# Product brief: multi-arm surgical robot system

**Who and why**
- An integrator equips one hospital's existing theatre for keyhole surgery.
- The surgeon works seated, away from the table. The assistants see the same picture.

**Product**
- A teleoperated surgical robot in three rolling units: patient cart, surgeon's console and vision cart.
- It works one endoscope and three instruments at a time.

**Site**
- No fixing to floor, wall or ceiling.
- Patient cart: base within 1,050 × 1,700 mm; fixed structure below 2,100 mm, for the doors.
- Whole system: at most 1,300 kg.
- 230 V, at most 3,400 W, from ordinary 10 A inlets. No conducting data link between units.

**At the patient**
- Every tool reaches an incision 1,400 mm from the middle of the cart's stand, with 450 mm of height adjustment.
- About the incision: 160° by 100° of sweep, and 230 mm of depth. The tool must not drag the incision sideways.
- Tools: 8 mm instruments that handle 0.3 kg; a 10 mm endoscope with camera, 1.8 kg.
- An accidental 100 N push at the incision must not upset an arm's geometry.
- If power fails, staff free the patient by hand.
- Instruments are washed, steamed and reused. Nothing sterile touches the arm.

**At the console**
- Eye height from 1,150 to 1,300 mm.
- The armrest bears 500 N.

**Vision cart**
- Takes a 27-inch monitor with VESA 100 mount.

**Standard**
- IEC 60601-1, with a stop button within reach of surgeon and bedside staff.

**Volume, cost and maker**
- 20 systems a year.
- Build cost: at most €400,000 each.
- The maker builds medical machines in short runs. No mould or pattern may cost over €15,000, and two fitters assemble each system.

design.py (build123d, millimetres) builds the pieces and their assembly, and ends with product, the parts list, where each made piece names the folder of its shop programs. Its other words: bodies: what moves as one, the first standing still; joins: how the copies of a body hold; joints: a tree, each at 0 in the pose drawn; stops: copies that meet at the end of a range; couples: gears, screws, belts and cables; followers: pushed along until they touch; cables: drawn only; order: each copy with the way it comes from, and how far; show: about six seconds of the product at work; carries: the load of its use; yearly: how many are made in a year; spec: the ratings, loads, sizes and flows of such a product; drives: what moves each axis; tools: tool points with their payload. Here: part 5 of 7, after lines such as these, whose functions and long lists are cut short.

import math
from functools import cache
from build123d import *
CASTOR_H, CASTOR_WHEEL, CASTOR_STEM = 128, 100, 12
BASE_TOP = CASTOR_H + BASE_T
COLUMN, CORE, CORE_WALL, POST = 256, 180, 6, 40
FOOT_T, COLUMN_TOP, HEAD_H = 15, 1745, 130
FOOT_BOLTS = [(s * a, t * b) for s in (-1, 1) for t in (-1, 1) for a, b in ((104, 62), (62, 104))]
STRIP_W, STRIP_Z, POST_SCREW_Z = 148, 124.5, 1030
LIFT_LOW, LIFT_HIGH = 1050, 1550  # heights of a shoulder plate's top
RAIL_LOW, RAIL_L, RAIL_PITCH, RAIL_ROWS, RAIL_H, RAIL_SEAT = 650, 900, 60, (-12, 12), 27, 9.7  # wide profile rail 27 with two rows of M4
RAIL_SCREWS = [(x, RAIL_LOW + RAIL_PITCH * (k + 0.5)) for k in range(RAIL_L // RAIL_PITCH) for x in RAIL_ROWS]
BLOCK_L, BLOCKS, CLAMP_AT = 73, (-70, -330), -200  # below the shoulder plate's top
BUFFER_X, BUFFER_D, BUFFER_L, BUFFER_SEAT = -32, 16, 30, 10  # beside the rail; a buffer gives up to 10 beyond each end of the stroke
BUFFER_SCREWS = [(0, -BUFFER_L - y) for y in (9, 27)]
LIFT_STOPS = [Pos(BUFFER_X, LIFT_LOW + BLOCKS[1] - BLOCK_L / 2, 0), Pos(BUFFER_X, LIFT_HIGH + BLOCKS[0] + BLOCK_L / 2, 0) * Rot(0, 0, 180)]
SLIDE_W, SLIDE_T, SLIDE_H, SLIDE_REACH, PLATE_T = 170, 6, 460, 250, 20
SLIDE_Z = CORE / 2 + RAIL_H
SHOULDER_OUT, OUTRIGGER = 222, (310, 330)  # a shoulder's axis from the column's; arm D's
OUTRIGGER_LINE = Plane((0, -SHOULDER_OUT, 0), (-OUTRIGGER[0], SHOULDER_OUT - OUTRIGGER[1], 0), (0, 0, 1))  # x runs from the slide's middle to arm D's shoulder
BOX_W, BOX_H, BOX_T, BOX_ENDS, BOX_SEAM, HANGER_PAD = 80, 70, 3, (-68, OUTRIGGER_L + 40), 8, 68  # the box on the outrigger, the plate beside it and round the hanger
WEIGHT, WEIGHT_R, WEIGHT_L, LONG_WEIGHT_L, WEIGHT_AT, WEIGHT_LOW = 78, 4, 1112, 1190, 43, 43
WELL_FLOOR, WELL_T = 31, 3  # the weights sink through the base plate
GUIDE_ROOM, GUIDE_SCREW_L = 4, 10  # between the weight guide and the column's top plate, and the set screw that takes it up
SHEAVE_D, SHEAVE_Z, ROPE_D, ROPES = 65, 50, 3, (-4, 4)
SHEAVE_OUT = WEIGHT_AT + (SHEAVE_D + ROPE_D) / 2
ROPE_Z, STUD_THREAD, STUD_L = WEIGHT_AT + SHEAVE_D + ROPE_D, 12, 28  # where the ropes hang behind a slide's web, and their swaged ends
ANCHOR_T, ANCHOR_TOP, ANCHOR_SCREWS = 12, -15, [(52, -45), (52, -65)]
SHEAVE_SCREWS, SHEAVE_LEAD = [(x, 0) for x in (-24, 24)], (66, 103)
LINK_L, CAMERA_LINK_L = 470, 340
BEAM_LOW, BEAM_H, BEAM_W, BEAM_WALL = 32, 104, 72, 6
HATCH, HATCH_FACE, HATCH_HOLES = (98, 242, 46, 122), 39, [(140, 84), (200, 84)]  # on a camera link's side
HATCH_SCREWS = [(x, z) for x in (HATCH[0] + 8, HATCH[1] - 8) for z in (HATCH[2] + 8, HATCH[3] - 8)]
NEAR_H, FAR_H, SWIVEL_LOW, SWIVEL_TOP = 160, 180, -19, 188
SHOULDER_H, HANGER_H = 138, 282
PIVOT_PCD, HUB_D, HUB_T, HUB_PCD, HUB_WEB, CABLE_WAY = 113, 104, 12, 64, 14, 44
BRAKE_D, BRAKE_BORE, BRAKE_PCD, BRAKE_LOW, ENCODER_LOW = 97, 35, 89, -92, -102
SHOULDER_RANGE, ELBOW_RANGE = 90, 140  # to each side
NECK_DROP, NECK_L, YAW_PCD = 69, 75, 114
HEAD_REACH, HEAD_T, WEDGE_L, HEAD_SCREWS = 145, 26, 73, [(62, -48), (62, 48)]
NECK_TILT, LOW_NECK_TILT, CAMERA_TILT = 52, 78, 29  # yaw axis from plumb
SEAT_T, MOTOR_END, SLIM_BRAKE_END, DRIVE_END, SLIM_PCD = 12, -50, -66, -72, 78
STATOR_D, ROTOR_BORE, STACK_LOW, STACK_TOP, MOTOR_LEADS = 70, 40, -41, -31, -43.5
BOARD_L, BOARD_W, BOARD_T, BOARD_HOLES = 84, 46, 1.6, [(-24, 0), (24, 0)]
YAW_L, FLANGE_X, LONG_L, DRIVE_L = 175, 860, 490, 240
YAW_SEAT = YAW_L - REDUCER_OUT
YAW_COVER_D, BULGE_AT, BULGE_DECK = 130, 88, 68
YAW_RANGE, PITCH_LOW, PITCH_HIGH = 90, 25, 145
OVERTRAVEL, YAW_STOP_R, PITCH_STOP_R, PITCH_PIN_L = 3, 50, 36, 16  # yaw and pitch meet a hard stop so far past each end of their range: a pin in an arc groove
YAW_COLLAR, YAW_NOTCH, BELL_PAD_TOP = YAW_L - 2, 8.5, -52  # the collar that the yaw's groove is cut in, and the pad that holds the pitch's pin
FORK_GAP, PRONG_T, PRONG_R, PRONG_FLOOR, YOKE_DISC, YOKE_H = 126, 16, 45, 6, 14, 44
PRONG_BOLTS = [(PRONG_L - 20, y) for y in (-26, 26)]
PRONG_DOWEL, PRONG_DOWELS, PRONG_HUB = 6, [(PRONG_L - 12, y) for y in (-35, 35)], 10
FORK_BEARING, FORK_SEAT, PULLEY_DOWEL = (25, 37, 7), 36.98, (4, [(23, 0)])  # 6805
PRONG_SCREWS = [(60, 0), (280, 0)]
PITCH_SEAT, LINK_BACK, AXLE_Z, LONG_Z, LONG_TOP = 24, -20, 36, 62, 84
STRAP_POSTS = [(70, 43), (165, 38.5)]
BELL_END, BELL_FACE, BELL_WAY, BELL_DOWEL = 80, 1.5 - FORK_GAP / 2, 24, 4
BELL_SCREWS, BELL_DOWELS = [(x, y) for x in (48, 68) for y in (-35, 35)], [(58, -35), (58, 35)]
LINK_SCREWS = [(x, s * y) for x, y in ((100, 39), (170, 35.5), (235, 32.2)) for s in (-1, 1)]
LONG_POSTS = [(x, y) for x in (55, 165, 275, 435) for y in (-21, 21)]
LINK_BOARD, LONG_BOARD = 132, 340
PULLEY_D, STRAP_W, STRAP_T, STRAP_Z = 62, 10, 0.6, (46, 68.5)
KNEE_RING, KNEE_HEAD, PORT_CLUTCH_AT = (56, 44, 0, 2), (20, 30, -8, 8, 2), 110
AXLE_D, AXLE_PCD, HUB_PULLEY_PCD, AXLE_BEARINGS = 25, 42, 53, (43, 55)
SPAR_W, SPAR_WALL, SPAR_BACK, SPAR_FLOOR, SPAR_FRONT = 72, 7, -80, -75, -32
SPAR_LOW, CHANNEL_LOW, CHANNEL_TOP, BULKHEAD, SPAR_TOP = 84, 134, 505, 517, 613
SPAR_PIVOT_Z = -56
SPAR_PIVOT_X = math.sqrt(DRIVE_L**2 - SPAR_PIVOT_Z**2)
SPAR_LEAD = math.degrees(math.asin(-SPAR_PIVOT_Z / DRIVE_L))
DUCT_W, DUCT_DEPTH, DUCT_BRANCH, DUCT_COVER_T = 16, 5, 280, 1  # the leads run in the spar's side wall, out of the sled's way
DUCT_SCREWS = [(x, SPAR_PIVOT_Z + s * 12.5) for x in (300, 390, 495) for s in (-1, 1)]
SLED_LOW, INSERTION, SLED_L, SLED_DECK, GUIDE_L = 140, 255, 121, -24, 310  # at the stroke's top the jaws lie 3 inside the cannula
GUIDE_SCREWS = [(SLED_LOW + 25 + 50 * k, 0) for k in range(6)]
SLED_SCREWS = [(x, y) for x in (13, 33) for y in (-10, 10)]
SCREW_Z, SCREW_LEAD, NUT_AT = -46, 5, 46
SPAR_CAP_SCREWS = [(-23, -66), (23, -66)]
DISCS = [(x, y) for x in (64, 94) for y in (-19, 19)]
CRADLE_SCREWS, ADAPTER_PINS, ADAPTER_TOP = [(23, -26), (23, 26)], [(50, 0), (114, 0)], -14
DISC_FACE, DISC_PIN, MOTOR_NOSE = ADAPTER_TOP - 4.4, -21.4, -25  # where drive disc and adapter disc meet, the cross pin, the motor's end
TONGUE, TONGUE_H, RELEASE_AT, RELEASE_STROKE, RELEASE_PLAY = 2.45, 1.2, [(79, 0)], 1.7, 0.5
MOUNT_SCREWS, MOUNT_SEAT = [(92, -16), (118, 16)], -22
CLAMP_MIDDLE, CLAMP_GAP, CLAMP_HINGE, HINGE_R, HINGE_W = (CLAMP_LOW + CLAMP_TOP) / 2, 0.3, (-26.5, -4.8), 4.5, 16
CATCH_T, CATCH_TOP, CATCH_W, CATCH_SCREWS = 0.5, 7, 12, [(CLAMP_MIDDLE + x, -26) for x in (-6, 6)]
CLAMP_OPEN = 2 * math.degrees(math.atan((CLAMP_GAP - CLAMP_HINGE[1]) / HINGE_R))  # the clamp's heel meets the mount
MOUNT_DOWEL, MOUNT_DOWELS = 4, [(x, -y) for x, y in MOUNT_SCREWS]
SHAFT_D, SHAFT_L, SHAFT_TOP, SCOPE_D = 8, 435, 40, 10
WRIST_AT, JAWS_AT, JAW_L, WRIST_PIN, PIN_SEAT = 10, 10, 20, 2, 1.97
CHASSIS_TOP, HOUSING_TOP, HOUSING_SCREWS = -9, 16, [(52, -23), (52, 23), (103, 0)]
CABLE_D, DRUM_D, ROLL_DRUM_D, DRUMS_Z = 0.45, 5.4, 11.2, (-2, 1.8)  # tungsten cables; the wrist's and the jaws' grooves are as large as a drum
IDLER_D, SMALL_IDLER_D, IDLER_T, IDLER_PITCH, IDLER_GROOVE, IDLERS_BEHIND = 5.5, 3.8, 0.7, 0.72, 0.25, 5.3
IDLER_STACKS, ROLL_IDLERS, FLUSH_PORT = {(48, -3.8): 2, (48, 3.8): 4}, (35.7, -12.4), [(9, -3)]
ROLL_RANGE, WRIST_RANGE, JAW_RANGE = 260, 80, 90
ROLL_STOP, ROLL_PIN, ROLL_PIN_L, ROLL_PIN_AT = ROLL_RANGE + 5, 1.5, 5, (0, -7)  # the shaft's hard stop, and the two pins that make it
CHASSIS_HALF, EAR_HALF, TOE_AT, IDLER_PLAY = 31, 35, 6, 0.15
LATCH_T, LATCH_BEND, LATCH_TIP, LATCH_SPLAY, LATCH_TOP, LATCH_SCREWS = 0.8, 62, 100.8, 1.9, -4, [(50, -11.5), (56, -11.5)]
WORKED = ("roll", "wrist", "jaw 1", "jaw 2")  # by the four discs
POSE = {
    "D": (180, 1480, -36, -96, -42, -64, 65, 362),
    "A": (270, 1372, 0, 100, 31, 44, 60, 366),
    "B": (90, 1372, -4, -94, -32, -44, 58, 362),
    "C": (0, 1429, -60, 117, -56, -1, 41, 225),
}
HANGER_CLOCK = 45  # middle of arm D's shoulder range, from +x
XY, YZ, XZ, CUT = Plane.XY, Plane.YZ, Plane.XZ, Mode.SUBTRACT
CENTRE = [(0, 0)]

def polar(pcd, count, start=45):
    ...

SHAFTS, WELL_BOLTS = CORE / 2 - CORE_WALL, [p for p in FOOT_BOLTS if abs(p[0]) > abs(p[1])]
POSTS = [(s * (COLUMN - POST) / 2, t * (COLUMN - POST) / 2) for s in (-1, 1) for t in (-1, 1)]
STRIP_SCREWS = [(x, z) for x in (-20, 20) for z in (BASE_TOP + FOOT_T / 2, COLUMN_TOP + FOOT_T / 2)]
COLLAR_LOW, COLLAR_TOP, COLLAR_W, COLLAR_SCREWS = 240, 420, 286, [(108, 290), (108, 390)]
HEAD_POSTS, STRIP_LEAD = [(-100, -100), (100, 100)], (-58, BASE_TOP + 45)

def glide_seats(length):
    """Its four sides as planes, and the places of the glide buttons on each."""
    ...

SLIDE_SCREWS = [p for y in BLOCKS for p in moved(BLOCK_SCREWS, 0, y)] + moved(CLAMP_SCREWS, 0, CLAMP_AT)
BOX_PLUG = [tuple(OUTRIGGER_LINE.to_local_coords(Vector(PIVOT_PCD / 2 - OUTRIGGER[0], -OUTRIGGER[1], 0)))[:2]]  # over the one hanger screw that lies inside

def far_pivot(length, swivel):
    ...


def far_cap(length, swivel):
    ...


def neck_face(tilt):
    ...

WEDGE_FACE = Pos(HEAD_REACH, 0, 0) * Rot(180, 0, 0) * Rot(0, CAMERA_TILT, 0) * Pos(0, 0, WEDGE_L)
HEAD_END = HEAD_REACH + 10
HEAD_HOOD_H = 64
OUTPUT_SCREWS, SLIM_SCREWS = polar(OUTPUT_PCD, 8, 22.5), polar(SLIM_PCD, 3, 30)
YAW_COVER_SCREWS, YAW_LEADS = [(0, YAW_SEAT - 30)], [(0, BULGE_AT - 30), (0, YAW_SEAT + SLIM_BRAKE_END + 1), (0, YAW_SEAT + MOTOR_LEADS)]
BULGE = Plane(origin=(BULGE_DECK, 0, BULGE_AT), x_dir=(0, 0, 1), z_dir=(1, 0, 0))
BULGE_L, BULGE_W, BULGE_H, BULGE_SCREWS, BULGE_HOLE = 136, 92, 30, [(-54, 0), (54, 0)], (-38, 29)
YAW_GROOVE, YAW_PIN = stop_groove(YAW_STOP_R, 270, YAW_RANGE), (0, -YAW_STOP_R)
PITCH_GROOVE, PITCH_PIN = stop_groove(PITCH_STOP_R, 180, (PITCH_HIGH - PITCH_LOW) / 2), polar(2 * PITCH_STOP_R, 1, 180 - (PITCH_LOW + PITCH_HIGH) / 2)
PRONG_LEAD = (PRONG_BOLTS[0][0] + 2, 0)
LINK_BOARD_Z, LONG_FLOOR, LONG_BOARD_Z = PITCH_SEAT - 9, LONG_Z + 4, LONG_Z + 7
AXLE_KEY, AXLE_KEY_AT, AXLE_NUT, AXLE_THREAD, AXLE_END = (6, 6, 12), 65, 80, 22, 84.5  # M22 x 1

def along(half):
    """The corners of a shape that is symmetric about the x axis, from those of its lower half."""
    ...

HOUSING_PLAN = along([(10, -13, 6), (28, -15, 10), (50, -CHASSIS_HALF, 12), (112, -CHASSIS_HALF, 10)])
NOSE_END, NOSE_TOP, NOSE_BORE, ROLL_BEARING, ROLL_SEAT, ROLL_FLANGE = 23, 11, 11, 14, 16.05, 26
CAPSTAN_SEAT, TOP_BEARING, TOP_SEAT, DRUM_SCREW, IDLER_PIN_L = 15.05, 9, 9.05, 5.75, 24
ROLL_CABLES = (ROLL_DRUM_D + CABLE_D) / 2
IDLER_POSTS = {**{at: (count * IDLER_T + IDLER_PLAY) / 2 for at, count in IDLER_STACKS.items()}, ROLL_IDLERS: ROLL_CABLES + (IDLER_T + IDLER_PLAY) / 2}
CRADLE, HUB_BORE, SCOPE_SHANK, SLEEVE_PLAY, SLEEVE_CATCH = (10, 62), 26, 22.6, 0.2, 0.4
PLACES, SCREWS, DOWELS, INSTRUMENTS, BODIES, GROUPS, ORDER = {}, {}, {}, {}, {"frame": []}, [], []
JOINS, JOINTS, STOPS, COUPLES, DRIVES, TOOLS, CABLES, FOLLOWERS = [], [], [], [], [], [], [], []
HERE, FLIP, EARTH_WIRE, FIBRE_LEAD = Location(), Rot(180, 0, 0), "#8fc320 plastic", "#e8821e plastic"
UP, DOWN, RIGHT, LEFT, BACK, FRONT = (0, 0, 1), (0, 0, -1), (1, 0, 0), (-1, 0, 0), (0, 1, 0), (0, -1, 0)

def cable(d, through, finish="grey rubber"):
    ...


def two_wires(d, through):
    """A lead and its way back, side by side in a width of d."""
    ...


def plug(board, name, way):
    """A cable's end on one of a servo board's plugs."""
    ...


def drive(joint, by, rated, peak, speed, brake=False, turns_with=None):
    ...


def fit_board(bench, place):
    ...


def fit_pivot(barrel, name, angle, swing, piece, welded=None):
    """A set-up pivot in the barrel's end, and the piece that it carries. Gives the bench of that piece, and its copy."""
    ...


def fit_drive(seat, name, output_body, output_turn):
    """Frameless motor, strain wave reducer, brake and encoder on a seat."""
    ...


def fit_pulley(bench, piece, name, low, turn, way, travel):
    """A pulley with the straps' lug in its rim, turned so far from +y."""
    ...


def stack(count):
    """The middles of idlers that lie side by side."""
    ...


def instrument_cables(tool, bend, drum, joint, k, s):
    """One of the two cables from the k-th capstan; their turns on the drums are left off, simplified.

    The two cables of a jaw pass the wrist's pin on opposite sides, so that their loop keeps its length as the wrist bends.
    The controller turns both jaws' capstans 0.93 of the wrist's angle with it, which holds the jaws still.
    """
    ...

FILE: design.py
def fit_instrument(sled, arm, motors, released):
    """Chassis, capstans, shaft and wrist; the capstans' cables work roll, wrist and both jaws. released: what its underside presses down as it slides on. Gives its latches."""
    tool = sled.aside()
    chassis = tool.put("Instrument chassis")
    roll, wrist, jaws = f"{arm} roll", f"{arm} wrist", [f"{arm} jaw 1", f"{arm} jaw 2"]
    axis = tool.at(YZ.location)
    JOINS.append([axis.bearing("Roll bearing", roll, Pos(0, 0, ROLL_BEARING), DOWN, 8)[0], chassis, "glue"])
    tip = tool.aside(Pos(SHAFT_TOP - SHAFT_L, 0, 0) * Rot(0, -90, 0), roll)
    upturned = Pos(0, 0, SHAFT_TOP - SHAFT_L) * FLIP
    shaft = tip.put("Instrument shaft", upturned)
    tip.put("Thrust collar", upturned, DOWN, 45, glue=shaft)
    tip.put("Cable seal", Pos(0, 0, -9.1), travel=12, press=shaft)
    clevis = tip.put("Wrist clevis", travel=10, glue=shaft)
    bend = tip.at(Pos(0, 0, WRIST_AT) * Plane(origin=(0, 0, 0), x_dir=UP, z_dir=BACK).location)
    for z in stack(6):
        bend.put("Small idler", Pos(-IDLERS_BEHIND, 0, z), BACK, 8)
    bend.put("Wrist pin", Pos(-IDLERS_BEHIND, 0, -3.8), travel=9, press=clevis)
    knuckle = bend.put("Jaw clevis", way=RIGHT, travel=10, body=wrist)
    for z in stack(6)[:2] + stack(6)[4:]:
        bend.put("Idler", Pos(0, 0, z), BACK, 8)
    bend.put("Wrist pin", Pos(0, 0, -3.8), travel=9, press=clevis)
    grip = bend.at(Pos(JAWS_AT, 0, 0) * Rot(90, 0, 0), wrist)
    pair = grip.aside()
    blades = [pair.put("Jaw", turn, DOWN, 5, jaw) for jaw, turn in zip(jaws, (HERE, FLIP))]
    grip.bring(pair, f"{arm} jaws", RIGHT, 8)
    grip.put("Jaw pin", Pos(0, 0, -3.2), travel=8, press=knuckle)
    DOWELS["Dowel 1.5x5"], middle = (ROLL_PIN, ROLL_PIN_L), (NOSE_END + ROLL_FLANGE) / 2
    stop = axis.put("Dowel 1.5x5", Pos(*ROLL_PIN_AT, middle - 0.2 - ROLL_PIN_L), travel=6, glue=chassis)
    wheel = axis.aside(body=roll)
    pulley = wheel.put("Roll pulley")
    finger = wheel.put("Dowel 1.5x5", Pos(*ROLL_PIN_AT, middle + 0.2), DOWN, 8, glue=pulley)
    ring = wheel.put("Stop ring", way=DOWN, travel=10, body=roll + " stop")
    axis.bring(wheel, f"{arm} roll pulley", [(UP, 4.5), (BACK, 30)])
    tool.bring(tip, f"{arm} shaft", LEFT, 35)
    JOINS.append([pulley, shaft, "glue"])
    tool.dowels(WRIST_PIN, IDLER_PIN_L, chassis, list(IDLER_POSTS), -1)
    for at, count in IDLER_STACKS.items():
        for z in stack(count):
            tool.put("Idler", Pos(*at, z), travel=15)
    for piece, z in (("Idler", -ROLL_CABLES), ("Idler spacer", 0), ("Idler", ROLL_CABLES), ("Short idler spacer", ROLL_CABLES + IDLER_PITCH / 2)):
        tool.put(piece, Pos(*ROLL_IDLERS, z), travel=20)
    axis.joint(roll, roll, range=[-ROLL_RANGE, ROLL_RANGE])
    axis.joint(roll + " stop", roll + " stop", at=(0, 0, middle), range=[-ROLL_STOP / 2, ROLL_STOP / 2])
    STOPS.extend({"joint": roll + " stop", "at": s * ROLL_STOP / 2, "between": [ring, stop]} for s in (-1, 1))
    FOLLOWERS.append({"joint": roll + " stop", "between": [ring, finger], "pushed": True})
    bend.joint(wrist, wrist, range=[-WRIST_RANGE, WRIST_RANGE], after={f"{arm} insertion": 60})
    for jaw, sense in zip(jaws, (1, -1)):
        grip.joint(jaw, jaw, axis=(0, 0, sense), range=[-JAW_RANGE, JAW_RANGE])
    lid = tool.aside()
    cover = lid.put("Instrument cover")
    lid.put("Flush port", YZ.location * Pos(*FLUSH_PORT[0], HOUSING_PLAN[3][0]), RIGHT, 10, glue=cover)
    for k, (joint, motor, ratio) in enumerate(zip([roll, wrist, *jaws], motors, (2, 1, 1, 1))):
        body = joint + " capstan"
        drum = tool.at(Pos(*DISCS[k], 0), body)
        JOINS.append([tool.bearing("Capstan bearing", body, Pos(*DISCS[k], CHASSIS_TOP - 4))[0], chassis, "glue"])
        outer, inner = lid.bearing("Top bearing", body, Pos(*DISCS[k], TOP_BEARING), DOWN, 25)
        JOINS.extend([[outer, cover, "glue"], [inner, drum.put("Capstan", travel=35), "press"]])
        drum.put("Capstan drum", travel=20)
        drum.screws("Set", 3, 4, [(0, DRUM_SCREW)], 6, YZ)
        COUPLES.append({"follows": body, "drive": joint, "ratio": ratio, "cable": True})
        drive(joint, motor, round(0.2 * ratio, 2), round(0.35 * ratio, 2), 360 if joint == roll else 300, turns_with=wrist if joint in jaws else None)
        for s in (-1, 1):
            cable(CABLE_D, instrument_cables(tool, bend, drum, joint, k, s), "steel")
    # The flush tube takes rinsing water down the shaft as far as the seal.
    cable(1.4, tool.run(((105, *FLUSH_PORT[0]), LEFT), ((RELEASE_AT[0][0], 7, -5), LEFT), ((54, 0, -2.4), LEFT), ((SHAFT_TOP, 0, -2.4), LEFT), ((SHAFT_TOP - SHAFT_L + 30, 0, 0), LEFT)), "white plastic")
    tool.put("Release button", Pos(*RELEASE_AT[0], 0), travel=35)
    tool.bring(lid, f"{arm} instrument cover", travel=35)
    tool.screws("Button", 3, 12, HOUSING_SCREWS, HOUSING_TOP)
    latches = [tool.put(piece, way=way, travel=10) for piece, way in (("Left latch", BACK), ("Right latch", FRONT))]
    for s in (-1, 1):
        tool.screws("Cap", 2, 5, LATCH_SCREWS, s * (CHASSIS_HALF + LATCH_T), XZ, s < 0)
    INSTRUMENTS[arm] = (tool, {name: [RELEASE_STROKE * c for c in sled.way(DOWN)] for name in released})
    TOOLS.append({"on": blades[0], "at": grip.point((JAW_L, 0, 0)), "payload_kg": 0.3})
    return latches


def fit_spar(spar, arm, start):
    """Rail, sled, ball screw drive, instrument or endoscope, and cannula."""
    joint, camera = f"{arm} insertion", arm == "C"
    beam = spar.put("Spar")
    axle = spar.at(XZ.location * Pos(SPAR_PIVOT_X, SPAR_PIVOT_Z, 0))
    axle.put("Link axle", travel=20)
    axle.screws("Countersunk", 4, 12, polar(AXLE_PCD, 4), AXLE_Z + 5)
    spar.put("Duct cover", XZ.location * Pos(0, 0, SPAR_W / 2), FRONT, 10)
    spar.screws("Button", 3, 6, DUCT_SCREWS, SPAR_W / 2 + DUCT_COVER_T, XZ)
    spar.put("Screw bush", YZ.location * Pos(0, SCREW_Z, CHANNEL_LOW - 8), RIGHT, 12, press=beam)
    block = spar.step([spar.copy("Insertion rail", Pos(0, 0, SPAR_FLOOR)), spar.copy("Insertion block", Pos(start, 0, SPAR_FLOOR), joint)], travel=50)[1]
    hidden = [p for p in GUIDE_SCREWS if start - 4 < p[0] < start + 50]
    spar.screws("Cap", 3, 8, [p for p in GUIDE_SCREWS if p not in hidden], SPAR_FLOOR + 3.5)
    spar.screws("Cap", 3, 8, hidden, SPAR_FLOOR + 3.5, aside={block: [60 * c for c in spar.way(LEFT)]})
    group = spar.aside(Pos(start, 0, 0), joint)
    deck, motors, sprung = group.put("Sled"), [], []
    for (x, y), name in zip([] if camera else DISCS, WORKED):
        seat, body = group.at(Pos(x, y, SLED_DECK - 6)), f"{arm} {name} capstan"
        turning = group.at(Pos(x, y, 0), body)
        motors.append(seat.step([seat.copy("Instrument motor"), turning.copy("Instrument motor shaft")], DOWN, 15))
        turning.put("Spring washer", Pos(0, 0, MOTOR_NOSE), travel=10)
        turning.put("Disc spring", Pos(0, 0, MOTOR_NOSE + 0.5), travel=10)
        sprung.append(turning.put("Drive disc", travel=10))
        sprung.append(turning.put("Disc pin", XZ.location * Pos(0, DISC_PIN, -2.5), FRONT, 8, press=sprung[-1]))  # between two coils
        seat.joint(body, body)
    spar.bring(group, f"{arm} sled", travel=50)
    sled = spar.at(Pos(start, 0, 0), joint)
    sled.screws("Cap", 3, 30, SLED_SCREWS, SPAR_FLOOR + 40)
    screw_axis = spar.at(YZ.location * Pos(0, SCREW_Z, 0))
    motor, screw, nut = screw_axis.step([screw_axis.copy("Insertion motor", Pos(0, 0, BULKHEAD)), screw_axis.copy("Ball screw", Pos(0, 0, BULKHEAD), joint + " screw"),
                                         screw_axis.copy("Ball nut", Pos(0, 0, start + NUT_AT), joint)], travel=420)
    spar.joint(joint, joint, "slide", (start, 0, SPAR_FLOOR + 13), LEFT, range=[start - SLED_LOW - INSERTION, start - SLED_LOW])
    screw_axis.joint(joint + " screw", joint + " screw", at=(0, 0, BULKHEAD))
    COUPLES.append({"follows": joint + " screw", "drive": joint, "ratio": 360 / SCREW_LEAD, "between": [screw, nut], "unit": True})
    drive(joint, [motor, screw], 60, 150, 150, True)
    top = spar.at(YZ.location * Pos(0, 0, BULKHEAD))
    cap = top.put("Spar cap", travel=100)
    top.screws("Cap", 3, 12, SPAR_CAP_SCREWS, 4)
    top.put("Clutch button", Pos(0, 0, SPAR_TOP - BULKHEAD - 16), travel=20, glue=cap)
    spar.dowels(MOUNT_DOWEL, 12, beam, MOUNT_DOWELS, SPAR_FRONT)
    mount = spar.put("Cannula mount", travel=30)
    spar.screws("Cap", 4, 16, MOUNT_SCREWS, MOUNT_SEAT, deep=-MOUNT_SEAT)
    spar.put("Cannula liner", Pos(CLAMP_MIDDLE, 0, 0) * FLIP, travel=25, press=mount)
    cannula, kind = spar.aside(YZ.location), "Scope" if camera else "Cannula"
    bowl = cannula.put(f"{kind} bowl")
    cannula.put(f"{kind} tube", way=DOWN, travel=15, weld=bowl)
    cannula.put(f"{kind} seal", travel=10, press=bowl)
    spar.bring(cannula, f"{arm} cannula", travel=40)
    latch = spar.aside(body=f"{arm} clamp")
    clamp = latch.put("Cannula clamp")
    latch.put("Cannula liner", Pos(CLAMP_MIDDLE, 0, 0), DOWN, 25, press=clamp)
    spar.bring(latch, f"{arm} cannula clamp", travel=30)
    DOWELS["Dowel 4x35"] = (MOUNT_DOWEL, 35)
    spar.put("Dowel 4x35", YZ.location * Pos(*CLAMP_HINGE, CLAMP_MIDDLE - 17.5), LEFT, 40, press=mount)
    catch = spar.put("Clamp catch", XZ.location * Pos(0, 0, -22 - CATCH_T), BACK, 10)
    spar.screws("Button", 3, 6, CATCH_SCREWS, -22 - CATCH_T, XZ, True)
    spar.joint(latch.body, latch.body, at=(CLAMP_MIDDLE, *CLAMP_HINGE), axis=RIGHT, range=[0, round(CLAMP_OPEN, 1)], holds_by=[catch, clamp])
    STOPS.append({"joint": latch.body, "at": round(CLAMP_OPEN, 1), "between": [clamp, mount]})
    if camera:
        cradle = sled.put("Scope cradle", travel=30)
        sled.screws("Cap", 3, 8, CRADLE_SCREWS, SLED_DECK + 2.6)
        axis = sled.at(YZ.location)
        parts = axis.unit({"Scope drive": None, "Scope drive hub": "C roll"}, travel=70)
        sleeve = axis.put("Scope sleeve", travel=70, body="C roll", snap=parts[1])
        scope = axis.put("Endoscope", travel=370, body="C roll", snap=sleeve)
        JOINS.append([parts[0], cradle, "glue"])
        axis.joint("C roll", "C roll", range=[-90, 90])
        drive("C roll", parts, 0.8, 2, 90)
        TOOLS.append({"on": scope, "at": axis.point((0, 0, 100)), "payload_kg": 1.8})
        # The endoscope's lead hangs by the spar; its run across the room to the camera unit and the light source is left off
        cable(5, axis.at(body="C roll").run(((0, 0, 205), UP)) + spar.run(((SPAR_TOP - 70, -50, -10), (1, -0.5, -0.3)), ((SPAR_TOP - 90, -62, -60), LEFT), ((BULKHEAD - 60, -50, -100), (-1, 0.3, -0.5))), "black rubber")
    else:
        barrier = sled.aside()
        adapter = barrier.put("Sterile adapter")
        sprung += [barrier.put("Adapter disc", Pos(*at, 0), travel=10, body=f"{arm} {name} capstan") for at, name in zip(DISCS, WORKED)]
        sprung.append(barrier.put("Release plate", travel=10))
        barrier.put("Adapter lid", travel=10, glue=adapter)
        sled.bring(barrier, f"{arm} adapter", travel=15)
        JOINS.extend([[adapter, deck, "snap"], *([leaf, adapter, "snap"] for leaf in fit_instrument(sled, arm, motors, sprung))])

def fit_active_arm(face, arm, yaw, pitch, start, feed):
    """Yaw housing, fork, parallelogram and spar, on a neck's face, and their cables. feed: the harness's way to that face."""
    names = {k: f"{arm} {k}" for k in ("yaw", "pitch", "knee", "spar")}
    housing = face.aside()
    mount = housing.put("Yaw mount")
    housing.inserts("Cable bush", mount, YAW_LEADS, 52, YZ)
    fit_drive(housing.at(Pos(0, 0, YAW_SEAT)), names["yaw"], names["yaw"], yaw)
    face.bring(housing, f"{arm} yaw drive", travel=30)
    face.screws("Cap", 5, 20, polar(YAW_PCD, 4), 10)
    face.put("Yaw cover", travel=180)
    for under in (False, True):
        face.screws("Cap", 3, 8, YAW_COVER_SCREWS, -56 if under else 56, XZ, under)
    bulge = face.at(BULGE.location)
    bulge.put("Servo board", Pos(0, 0, 4), travel=30)
    bulge.screws("Tapping", 2.9, 9.5, BOARD_HOLES, 4 + BOARD_T)
    bulge.put("Yaw lid", travel=40)
    bulge.screws("Tapping", 2.9, 9.5, BULGE_SCREWS, 3)
    face.joint(names["yaw"], names["yaw"], at=(0, 0, YAW_L), range=[-YAW_RANGE - yaw, YAW_RANGE - yaw])
    yoke = face.at(Rot(0, 0, yaw) * Pos(0, 0, YAW_L), names["yaw"])
    pinned = yoke.aside()
    block = pinned.put("Yoke")
    yaw_pin = pinned.put("Stop pin", Pos(*YAW_PIN, YAW_COLLAR - YAW_NOTCH + 1 - YAW_L), DOWN, 20, press=block)
    STOPS.extend({"joint": names["yaw"], "at": s * (YAW_RANGE + OVERTRAVEL) - yaw, "between": [yaw_pin, mount]} for s in (-1, 1))
    yoke.bring(pinned, f"{arm} yoke", travel=30)
    yoke.screws("Cap", 4, 16, OUTPUT_SCREWS, 11)
    yoke.put("Guard tube", travel=150, glue=block)
    fork = yoke.at(Plane(origin=(0, 0, FLANGE_X), x_dir=DOWN, z_dir=FRONT).location)
    root = fork.at(Pos(LONG_L, 0, 0))
    prongs = [root.at(turn * Pos(0, 0, FORK_GAP / 2)) for turn in (HERE, FLIP)]
    for prong in prongs:
        prong.dowels(PRONG_DOWEL, 20, block, PRONG_DOWELS, 0)
    prongs[0].put("Prong", travel=30)
    prongs[0].screws("Cap", 8, 20, PRONG_BOLTS, PRONG_FLOOR, deep=10)

    link = root.aside(Rot(0, 0, pitch), names["pitch"])
    casing = link.put("Drive link")
    fit_drive(link.at(Pos(0, 0, PITCH_SEAT)), names["pitch"], names["yaw"], -pitch)
    pitch_board = fit_board(link, Pos(LINK_BOARD, 0, LINK_BOARD_Z) * FLIP)
    knee = link.at(Pos(DRIVE_L, 0, 0))
    knee_axle = knee.put("Link axle", travel=20)
    knee.screws("Countersunk", 4, 12, polar(AXLE_PCD, 4), AXLE_Z + 5)
    link.dowels(BELL_DOWEL, 12, casing, BELL_DOWELS, LINK_BACK, under=True)
    bell = link.put("Bearing bell", way=DOWN, travel=50)
    pitch_pin = link.put("Pitch stop pin", Pos(*PITCH_PIN[0], BELL_PAD_TOP - PITCH_PIN_L), DOWN, 20, press=bell)
    link.screws("Cap", 4, 30, BELL_SCREWS, LINK_BACK - 22, under=True, deep=20)
    link.put("Motor cover", way=DOWN, travel=50)
    link.screws("Cap", 4, 20, LINK_SCREWS, LINK_BACK - 11.5, under=True)
    for piece, way in (("Left strap cover", BACK), ("Right strap cover", FRONT)):
        link.put(piece, way=way, travel=60)
    link.screws("Cap", 3, 10, along(STRAP_POSTS), PITCH_SEAT + 3, deep=35)
    fixed = fit_pulley(link.at(Rot(0, 0, -pitch), names["yaw"]), "Fixed pulley", f"{arm} fixed pulley", STRAP_Z[0], 180, UP, 30)
    link.at(Rot(0, 0, -pitch), names["yaw"]).dowels(PULLEY_DOWEL[0], 12, fixed, PULLEY_DOWEL[1], FORK_GAP / 2)
    root.bring(link, f"{arm} drive link", DOWN, 60)
    prongs[0].screws("Cap", 4, 35, OUTPUT_SCREWS, PRONG_HUB)
    second = prongs[1].aside()
    holder = second.put("Prong")
    STOPS.extend({"joint": names["pitch"], "at": end - pitch, "between": [pitch_pin, holder]} for end in (PITCH_LOW - OVERTRAVEL, PITCH_HIGH + OVERTRAVEL))
    outer, inner = second.bearing("Fork bearing", names["pitch"], way=DOWN)
    JOINS.extend([[outer, holder, "press"], [inner, bell, "press"]])
    second.inserts("Cable bush", holder, [PRONG_LEAD], PRONG_FLOOR)
    prongs[1].bring(second, f"{arm} second prong", travel=30)
    prongs[1].screws("Cap", 8, 20, PRONG_BOLTS, PRONG_FLOOR, deep=10)
    for prong in prongs:
        prong.put("Prong cover", Pos(0, 0, PRONG_T), travel=10)
        prong.screws("Button", 3, 8, PRONG_SCREWS, PRONG_T + 1.5)

    spar_pivot = Rot(0, 0, pitch) * Pos(DRIVE_L, 0, 0) * Rot(0, 0, -pitch)
    long = fork.aside(spar_pivot, names["knee"])
    long.put("Long link")
    hubs, rings = [], []
    for x, body in ((LONG_L, names["pitch"]), (0, names["spar"])):
        end = long.at(Pos(x, 0, 0))
        hubs.append(fit_pulley(end, "Hub pulley", f"{arm} hub pulley", STRAP_Z[0], 0, DOWN, 10) if x else end.put("Hub pulley", way=DOWN, travel=10))
        for z, way in zip(AXLE_BEARINGS, (DOWN, UP)):
            outer, inner = end.unit({"Link bearing outer ring": None, "Link bearing inner ring": body}, Pos(0, 0, z), way, 30)
            JOINS.append([outer, hubs[-1], "press"])
            rings.append(inner)
            if way == DOWN:
                end.put("Bearing spacer", travel=30, body=body)
        end.screws("Countersunk", 4, 12, polar(HUB_PULLEY_PCD, 4), LONG_FLOOR)
    long_board = fit_board(long, Pos(LONG_BOARD, 0, LONG_BOARD_Z))
    fork.bring(long, f"{arm} long link", travel=60)
    spar = fork.aside(Rot(0, 0, pitch + SPAR_LEAD) * Rot(-90, 0, 0), names["spar"])
    fit_spar(spar, arm, start)
    fork.bring(spar, f"{arm} spar", DOWN, 60)
    axles, pulleys = [knee_axle, f"Link axle-{len(PLACES['Link axle'])}"], []
    JOINS.extend([ring, axles[k // 2], "press"] for k, ring in enumerate(rings))
    long = fork.at(spar_pivot, names["knee"])
    for x, turn, body in ((LONG_L, pitch, names["pitch"]), (0, pitch + SPAR_LEAD, names["spar"])):
        end = long.at(Pos(x, 0, 0) * Rot(0, 0, turn), body)
        end.put("Axle key", Pos(AXLE_D / 2 - 3.5, 0, AXLE_KEY_AT), [(RIGHT, 4), (UP, 30)])
        pulleys.append(fit_pulley(end, "Keyed pulley", body + " pulley", STRAP_Z[1], 180 * bool(x), UP, 30))
        end.put("Axle nut", Pos(0, 0, AXLE_NUT), travel=10)
    long.put("Knee encoder ring", Pos(LONG_L, 0, AXLE_NUT), travel=10, body=names["pitch"], glue=pulleys[0])
    straps = [root.copy("Short strap", Rot(0, 0, pitch) * Pos(0, 0, STRAP_Z[0]), names["pitch"]), long.copy("Long strap", Pos(0, 0, STRAP_Z[1]))]
    fork.steps.append({"put": straps, "in_place": "wound"})
    lid = long.aside(Pos(0, 0, LONG_TOP))
    cover = lid.put("Long link cover")
    lid.put("Knee encoder", Pos(LONG_L, 0, 0), DOWN, 15, glue=cover)
    lid.put("Port clutch", Pos(PORT_CLUTCH_AT, 0, 10), travel=10, glue=cover)
    long.bring(lid, f"{arm} long link cover", travel=20)
    long.screws("Cap", 4, 12, LONG_POSTS, LONG_TOP + 5.5)
    span = [PITCH_LOW - pitch, PITCH_HIGH - pitch]
    root.joint(names["pitch"], names["pitch"], range=span)
    long.at(body=names["pitch"]).joint(names["knee"], names["knee"], at=(LONG_L, 0, AXLE_BEARINGS[0] + 10))
    long.joint(names["spar"], names["spar"], at=(0, 0, AXLE_BEARINGS[0] + 10))
    # The straps aren't crossed: each one's first pulley stands still while its link swings round it, which turns the sense round
    COUPLES.append({"follows": names["knee"], "drive": names["pitch"], "between": [hubs[0], fixed], "belt": straps[0], "crossed": True})
    COUPLES.append({"follows": names["spar"], "drive": names["knee"], "between": pulleys[::-1], "belt": straps[1], "crossed": True})

    # Supply and CAN go from board to board; each board has a lead to its motor, its brake and its encoder.
    prong, lane, yaw_board = prongs[1], PRONG_FLOOR + 5, bulge.at(Pos(0, 0, 4))
    into_bulge = bulge.run(((BULGE_HOLE[0] + 2, BULGE_HOLE[1] - 3, -11), (-0.3, 0.7, 1)), ((*BULGE_HOLE, 8), UP))
    two_wires(3, feed + face.run(((0, 0, 0), UP), ((40, 0, BULGE_AT - 30), RIGHT), ((52, -1, BULGE_AT - 30), RIGHT), ((56.5, -9, BULGE_AT - 32), FRONT)) + into_bulge + plug(yaw_board, "supply", (0, -1, -0.4)))
    cable(5, feed + face.run(((0, 0, 0), UP), ((0, 0, YAW_L), UP)) + yoke.run(((0, 20, YOKE_DISC + 18), BACK), ((0, 55, YOKE_DISC + 18), BACK))
          + prong.run(((*PRONG_LEAD, 3), UP), ((PRONG_LEAD[0] - 11, 0, lane + 1), LEFT), ((PRONG_SCREWS[1][0], 16, lane), LEFT), ((PRONG_SCREWS[0][0], 16, lane), LEFT), ((36, 6, lane + 2), LEFT), ((13, 1, lane + 1.5), LEFT), ((0, 0, -1), DOWN))
          + link.run(((10, 2, -54), RIGHT), ((36, 8, -54), RIGHT), ((53, 12, -40), UP), ((BELL_END - 10, 16, -22), (1, 0, 0.5))) + plug(pitch_board, "supply", (1, 1, -1)))
    over_knee = link.run(((DRIVE_L - 44, 12, -14), RIGHT), ((DRIVE_L, 0, 14), UP), ((DRIVE_L, 0, LONG_TOP - 6), UP)) + long.run(((LONG_L - 12, 3, LONG_TOP + 4), LEFT), ((LONG_POSTS[-1][0], 8, LONG_TOP + 2), LEFT))
    cable(5, plug(pitch_board, "onward", (1, -0.3, 0.6)) + over_knee + plug(long_board, "supply", (-1, 0, -0.2)))
    two_wires(2, plug(pitch_board, "clutch", (1, -0.3, 0.6)) + over_knee + long.run(((PORT_CLUTCH_AT + 16, 4, LONG_TOP + 2), LEFT), ((PORT_CLUTCH_AT, 0, LONG_TOP + 10), UP)))
    cable(2, long.run(((LONG_L + 24, 8, LONG_TOP + 4), BACK), ((LONG_L, 24, LONG_TOP + 4), LEFT), ((LONG_POSTS[-1][0], 11, LONG_TOP + 2), LEFT)) + plug(long_board, "supply", (-1, 0, -0.2)), "black rubber")
    duct = (DUCT_DEPTH - SPAR_W) / 2
    into_spar = (long.run(*(((x, -6, LONG_TOP + 2), LEFT) for x, _ in LONG_POSTS[4::-4]), ((12, -3, LONG_TOP + 4), LEFT))
                 + spar.run(((SPAR_PIVOT_X, 4 - LONG_TOP, SPAR_PIVOT_Z), BACK), ((SPAR_PIVOT_X - 3, duct - 9, SPAR_PIVOT_Z), BACK), ((SPAR_PIVOT_X + 6, duct, SPAR_PIVOT_Z), RIGHT)))

    def into_cap(lane):
        z = SPAR_PIVOT_Z + lane
        return into_spar + spar.run(((DUCT_BRANCH, duct, z), RIGHT), ((CHANNEL_TOP, duct, z), RIGHT), ((BULKHEAD, duct + 3.5, z), (1, 0.4, 0)), ((BULKHEAD + 14, duct + 7, z), RIGHT))

    pitch_leads = {"motor": [((34, 0, PITCH_SEAT + MOTOR_LEADS), RIGHT), ((46, 0, PITCH_SEAT + MOTOR_LEADS), RIGHT), ((62, -12, -14), (1, -0.6, 0.3))], "brake": [((41, -13, -29), (1, -0.3, 0)), ((62, -18, -24), (1, 0, 0.3))],
                   "encoder": [((44.5, -6, -45), UP), ((45.5, -6, -37), UP), ((56, -12, -27), (1, -0.5, 0.3)), ((BELL_END - 10, -14, -24), RIGHT)]}
    for k, (name, d, radius, height) in enumerate((("motor", 2.5, 34, MOTOR_LEADS), ("brake", 2, 43, SLIM_BRAKE_END + 4), ("encoder", 2, 43, SLIM_BRAKE_END - 2))):
        z = YAW_SEAT + height
        cable(d, face.run(((radius, 0, z), RIGHT), ((51, 0, z), RIGHT), ((57.5, -2, z - 9), DOWN), ((53, -22, BULGE_AT - 24), DOWN)) + into_bulge + bulge.run(((-26, 24, 20), (1, -0.5, 0))) + plug(yaw_board, name, (1, -0.4, -0.3)), "black rubber")
        cable(d, link.run(*pitch_leads[name], ((LINK_BOARD - 25, -12, -10), RIGHT)) + plug(pitch_board, name, (1, 0, -0.4)), "black rubber")
        cable(d, plug(long_board, name, (-1, 0, 0.3)) + into_cap(2.5 * k - 1.5) + spar.run(((BULKHEAD + 30 + 16 * k, -13.5, SCREW_Z), (1, 1, 0))), "black rubber")
    two_wires(2, plug(long_board, "clutch", (-1, 0, 0.3)) + into_cap(6) + spar.run(((SPAR_TOP - 40, -24, -46), RIGHT), ((SPAR_TOP - 20.5, -10, -41), BACK), ((SPAR_TOP - 16, 0, -38), RIGHT)))
    sled, (far, side) = spar.at(Pos(start, 0, 0), f"{arm} insertion"), DISCS[2]
    if arm == "C":  # the flat cable rolls along the spar's floor to the sled
        loop = spar.run(((start + 140, -24, SPAR_FLOOR + 2), RIGHT), ((start + 158, -24, SPAR_FLOOR + 18), UP)) + sled.run(((far, -22, -41), LEFT), ((*DISCS[0], SLED_DECK - 6), UP), ((CRADLE[1] + 1, side, -11), UP))
    else:
        loop = spar.run(((start + SLED_L - 16, -24, SPAR_FLOOR + 2), RIGHT)) + sled.run(((SLED_L - 2, -24, SPAR_FLOOR + 22), UP), ((far + 8, side, SLED_DECK - 12), LEFT))
        for a, b in ((2, 0), (2, 3), (3, 1)):
            here, there = (Vector(*DISCS[k], SLED_DECK - 9) for k in (a, b))
            way = (there - here).normalized()
            two_wires(2, sled.run((here + way * 8, way), (there - way * 8, way)))
    branch = spar.run(((DUCT_BRANCH - 12, duct, SPAR_PIVOT_Z - 5), RIGHT), ((DUCT_BRANCH - 2, duct, SPAR_PIVOT_Z - 12), DOWN), ((DUCT_BRANCH, duct + 4, SPAR_FLOOR + 2.5), BACK), ((DUCT_BRANCH + 8, -24, SPAR_FLOOR + 2), RIGHT))
    cable(1, plug(long_board, "onward", (-1, 0, 0.3)) + into_spar + branch + loop, "#b06a20 plastic")


def through_pivot(barrel, way):
    """Ends a length of harness on a pivot's encoder, which also feeds its brake. Gives the start of the next, into the hollow shaft."""
    cable(5, way + barrel.run(((-34, 0, ENCODER_LOW), UP)))
    return barrel.run(((0, 36, ENCODER_LOW), DOWN), ((0, 18, ENCODER_LOW - 18), FRONT), ((0, 0, ENCODER_LOW), UP))


def through_link(link, length, swivel):
    """The harness's way from a link's near pivot to its far one."""
    return link.run(((0, 0, HUB_T + HUB_WEB), UP), ((70, 0, BEAM_LOW + BEAM_H / 2), RIGHT), ((length - 70, 0, 118 if swivel else 48), RIGHT))


def fit_arm(cart, arm):
    """The set-up chain with its active arm, built aside and hung on its lift."""
    turn, lift, shoulder, elbow, swivel, yaw, pitch, start = POSE[arm]
    plate, hung, camera = cart.at(Rot(0, 0, turn) * Pos(0, 0, lift), f"{arm} lift"), arm == "D", arm == "C"
    seat = Pos(-OUTRIGGER[0], -OUTRIGGER[1], -PLATE_T) * Rot(0, 0, HANGER_CLOCK - turn) * FLIP if hung else Pos(0, -SHOULDER_OUT, 0) * Rot(0, 0, -90)
    chain = plate.aside(seat)
    chain.put("Hanger barrel" if hung else "Shoulder barrel")
    length, pieces = CAMERA_LINK_L if camera else LINK_L, ["Camera link"] * 2 if camera else ["Outer link" if hung else "Inner link", "Outer link"]
    barrel, caps = chain.at(Pos(0, 0, HANGER_H if hung else SHOULDER_H)), []
    face, low = cart.at(Rot(0, 0, turn) * XZ.location), STRIP_LEAD[1]
    round_column = {0: [((150, 200, low), FRONT), ((160, -120, low), FRONT), ((20, -180, low), LEFT)], 90: [((150, 200, low), FRONT), ((175, 0, low), FRONT)], 270: [((-120, 200, low), LEFT), ((-175, 110, low), FRONT)]}
    rise = cart.run(((20, 250, low), FRONT), *round_column.get(turn, [])) + face.run(((*STRIP_LEAD, STRIP_Z + 8), DOWN), ((*STRIP_LEAD, STRIP_Z - 4), DOWN), ((STRIP_LEAD[0], low + 25, 103), BACK))
    slide, (x, z) = plate.at(XZ.location), SHEAVE_LEAD
    two_wires(3, rise + slide.run(((STRIP_LEAD[0], CLAMP_AT - 20, 103), BACK), ((-40, CLAMP_AT, 103), RIGHT)))
    cable(4, rise + face.run(((x, RAIL_LOW - 50, z), BACK), ((x, COLUMN_TOP + FOOT_T + 25, z), BACK), ((x, COLUMN_TOP + FOOT_T + SHEAVE_Z, SHEAVE_OUT + 14), DOWN)), "black rubber")
    way = rise + slide.run(((-76, -SLIDE_H - 60, 103), BACK), ((-81.5, -SLIDE_H - 24, STRIP_Z), (0, 0.4, 1)), ((-70, -SLIDE_H + 10, 160), BACK), ((0, -PLATE_T - 10, SHOULDER_OUT), BACK))
    way += (plate.run(((0, -SHOULDER_OUT, 0), UP), ((-OUTRIGGER[0] / 2, -(SHOULDER_OUT + OUTRIGGER[1]) / 2, 30), (-1, -0.3, 0))) if hung else []) + chain.run(((0, 0, 0), UP))
    for name, angle, swing, piece in (("shoulder", shoulder, SHOULDER_RANGE, pieces[0]), ("elbow", elbow, ELBOW_RANGE, pieces[1])):
        link, casting = fit_pivot(barrel, f"{arm} {name}", angle, swing, piece)
        outer = piece == "Outer link"
        if camera:
            link.put("Link hatch", way=BACK, travel=10)
            link.screws("Button", 3, 8, HATCH_SCREWS, -HATCH_FACE, XZ, True)
        barrel, way = link.at(far_pivot(length, outer)), through_pivot(barrel, way) + through_link(link, length, outer)
        caps += [(link.at(Pos(0, 0, NEAR_H)), casting, "White cap"), (link.at(far_cap(length, outer)), casting, "Grey cap" if outer and name == "elbow" else "White cap")]
    neck, _ = fit_pivot(barrel, f"{arm} swivel", swivel, ELBOW_RANGE, "Head plate" if camera else "Low neck" if hung else "Neck", camera and ("Head wedge", WEDGE_FACE))
    way = through_pivot(barrel, way) + neck.run(((0, 0, HUB_T + HUB_WEB), UP))
    if camera:
        hood = neck.put("Head hood", Pos(0, 0, HEAD_T), travel=30)
        neck.screws("Cap", 4, 12, HEAD_SCREWS, HEAD_T + 4)
        neck.put("Grey cap", Pos(HEAD_END, 0, HEAD_T + HEAD_HOOD_H), travel=15, press=hood)
        way += neck.run(((62, 0, HEAD_T + 35), RIGHT), ((HEAD_REACH, 0, 10), DOWN))
    for bench, holder, piece in caps:
        bench.put(piece, travel=15, press=holder)
    fit_active_arm(neck.at(WEDGE_FACE if camera else neck_face(LOW_NECK_TILT if hung else NECK_TILT)), arm, yaw, pitch, start, way)
    plate.bring(chain, f"arm {arm}", DOWN if hung else UP, 60)
    plate.at(seat).screws("Cap", 6, 30, polar(PIVOT_PCD, 4), -PLATE_T, under=True, deep=BOX_H if hung else SLIDE_H)
    if hung:
        plate.at(OUTRIGGER_LINE.location).inserts("Hole plug", "Outrigger box-1", BOX_PLUG, BOX_H)


def fit_column(cart):
    column = cart.aside()
    foot = column.put("Column foot", Pos(0, 0, BASE_TOP))
    core = column.put("Column core", weld=foot)
    top = column.put("Column top", Pos(0, 0, COLUMN_TOP), weld=core)
    places = [Pos(x, y, 0) * Rot(0, 0, 180 * (x < 0)) for x, y in POSTS]
    posts = [column.put("Corner post", place, (x, y, 0), 60, weld=[foot, top]) for place, (x, y) in zip(places, POSTS)]
    for place, post in zip(places, posts):
        column.at(place).inserts("Rivet nut", post, [(0, z) for _, z in COLLAR_SCREWS], POST / 2, YZ)
    column.screws("Button", 4, 6, [(x, POST_SCREW_Z) for x, y in POSTS if y < 0], COLUMN / 2, XZ)
    column.put("Weight guide", way=DOWN, travel=1620)
    for arm, (turn, lift, *_) in POSE.items():
        side, joint, weight_body = column.at(Rot(0, 0, turn)), f"{arm} lift", f"{arm} counterweight"
        face, low = side.at(XZ.location), WEIGHT_LOW + LIFT_HIGH - lift
        piece, length = ("Long counterweight", LONG_WEIGHT_L) if arm == "D" else ("Counterweight", WEIGHT_L)
        weight, (sides, glides) = side.aside(Pos(WEIGHT_AT, -WEIGHT_AT, low), weight_body), glide_seats(length)
        bar = weight.put(piece)
        for on in sides:
            weight.inserts("Glide button", bar, glides, WEIGHT / 2, on)
        weight.several("Rope stud", [Pos(x, 0, length) for x in ROPES], travel=STUD_THREAD + 2)
        side.bring(weight, f"{arm} weight", DOWN, 1620)
        seat = face.at(Pos(0, 0, CORE / 2))
        rail = seat.copy("Lift rail")
        blocks = [seat.copy("Lift block", Pos(0, lift + y, 0), joint) for y in BLOCKS]
        clamp = seat.copy("Rail clamp", Pos(0, lift + CLAMP_AT, 0), joint)
        seat.step([rail, *blocks, clamp], travel=80)
        hidden = [p for p in RAIL_SCREWS if any(abs(p[1] - lift - y) < 44 for y in (*BLOCKS, CLAMP_AT))]
        seat.screws("Cap", 4, 16, [p for p in RAIL_SCREWS if p not in hidden], RAIL_SEAT)
        seat.screws("Cap", 4, 16, hidden, RAIL_SEAT, deep=10, aside={name: [0, 0, -350] for name in (*blocks, clamp)})
        stops = seat.several("Lift buffer", LIFT_STOPS, travel=40)
        for stop in LIFT_STOPS:
            seat.at(stop).screws("Cap", 6, 16, BUFFER_SCREWS, BUFFER_SEAT, deep=12)  # they end flush, to clear the counterweight
        carriage = side.aside(Pos(0, 0, lift), joint)
        slide = carriage.put("Lift slide", XZ.location)
        plate = carriage.put("Outrigger plate" if arm == "D" else "Shoulder plate", weld=slide)
        if arm == "D":
            carriage.put("Outrigger box", OUTRIGGER_LINE.location, weld=plate)
        web = carriage.at(XZ.location)
        web.put("Rope anchor", way=DOWN, travel=20)
        web.screws("Countersunk", 6, 12, ANCHOR_SCREWS, SLIDE_Z + SLIDE_T)
        carriage.several("Rope stud", [Pos(WEIGHT_AT + x, -ROPE_Z, ANCHOR_TOP) for x in ROPES], travel=STUD_THREAD + 2)
        face.bring(carriage, f"{arm} carriage")
        face.at(Pos(0, lift, 0), joint).screws("Countersunk", 6, 12, SLIDE_SCREWS, SLIDE_Z + SLIDE_T)
        strip = face.put("Column strip", Pos(0, 0, STRIP_Z), BACK, 1620)
        face.screws("Button", 4, 8, STRIP_SCREWS, STRIP_Z + 1)
        face.inserts("Cable bush", strip, [STRIP_LEAD], STRIP_Z + 1)
        block = side.at(Pos(WEIGHT_AT, -SHEAVE_OUT, COLUMN_TOP + FOOT_T))
        block.unit({"Sheave block": None, "Sheave": f"{arm} sheave"})
        block.screws("Cap", 6, 16, SHEAVE_SCREWS, 6)
        ends = [LIFT_LOW - lift, LIFT_HIGH - lift]
        face.joint(joint, joint, "slide", (0, lift + CLAMP_AT, SLIDE_Z), BACK, range=ends, holds_by=[rail, clamp], after=CLEAR.get(joint, {}))
        STOPS.extend({"joint": joint, "at": end, "between": [b, stop]} for end, b, stop in zip(ends, blocks[::-1], stops))
        side.joint(weight_body, weight_body, "slide", (WEIGHT_AT, -WEIGHT_AT, low), range=[-ends[1], -ends[0]])
        block.joint(f"{arm} sheave", f"{arm} sheave", at=(0, 0, SHEAVE_Z), axis=RIGHT)
        COUPLES.append({"follows": weight_body, "drive": joint, "ratio": -1, "cable": True})
        r = (SHEAVE_D + ROPE_D) / 2
        for x in ROPES:
            over = block.run(*(((x, -u, SHEAVE_Z + v), (0, v, u)) for u, v in polar(2 * r, 8, 0)[:5]))
            cable(ROPE_D, side.at(body=joint).run(((WEIGHT_AT + x, -ROPE_Z, lift + ANCHOR_TOP + STUD_L), UP)) + over + side.at(body=weight_body).run(((WEIGHT_AT + x, -WEIGHT_AT, low + length + STUD_L), DOWN)), "steel")
    for turn in (0, 180):
        half = column.at(Rot(0, 0, turn))
        half.put("Column collar", way=FRONT)
        for under in (False, True):
            half.screws("Button", 4, 10, [(-y, z) for y, z in COLLAR_SCREWS], (COLUMN / 2 + 2) * (-1 if under else 1), YZ, under)
    cart.bring(column, "column", travel=520)
    cart.put("Weight well", way=DOWN, travel=110)
    for height, bolts in ((CASTOR_H - WELL_T, WELL_BOLTS), (CASTOR_H, [p for p in FOOT_BOLTS if p not in WELL_BOLTS])):
        cart.screws("Cap", 12, 35, bolts, height, under=True)
    cart.screws("Set", 6, GUIDE_SCREW_L, CENTRE, COLUMN_TOP - GUIDE_ROOM + GUIDE_SCREW_L, deep=FOOT_T)  # run down until it holds the guide on the well's floor
    return top
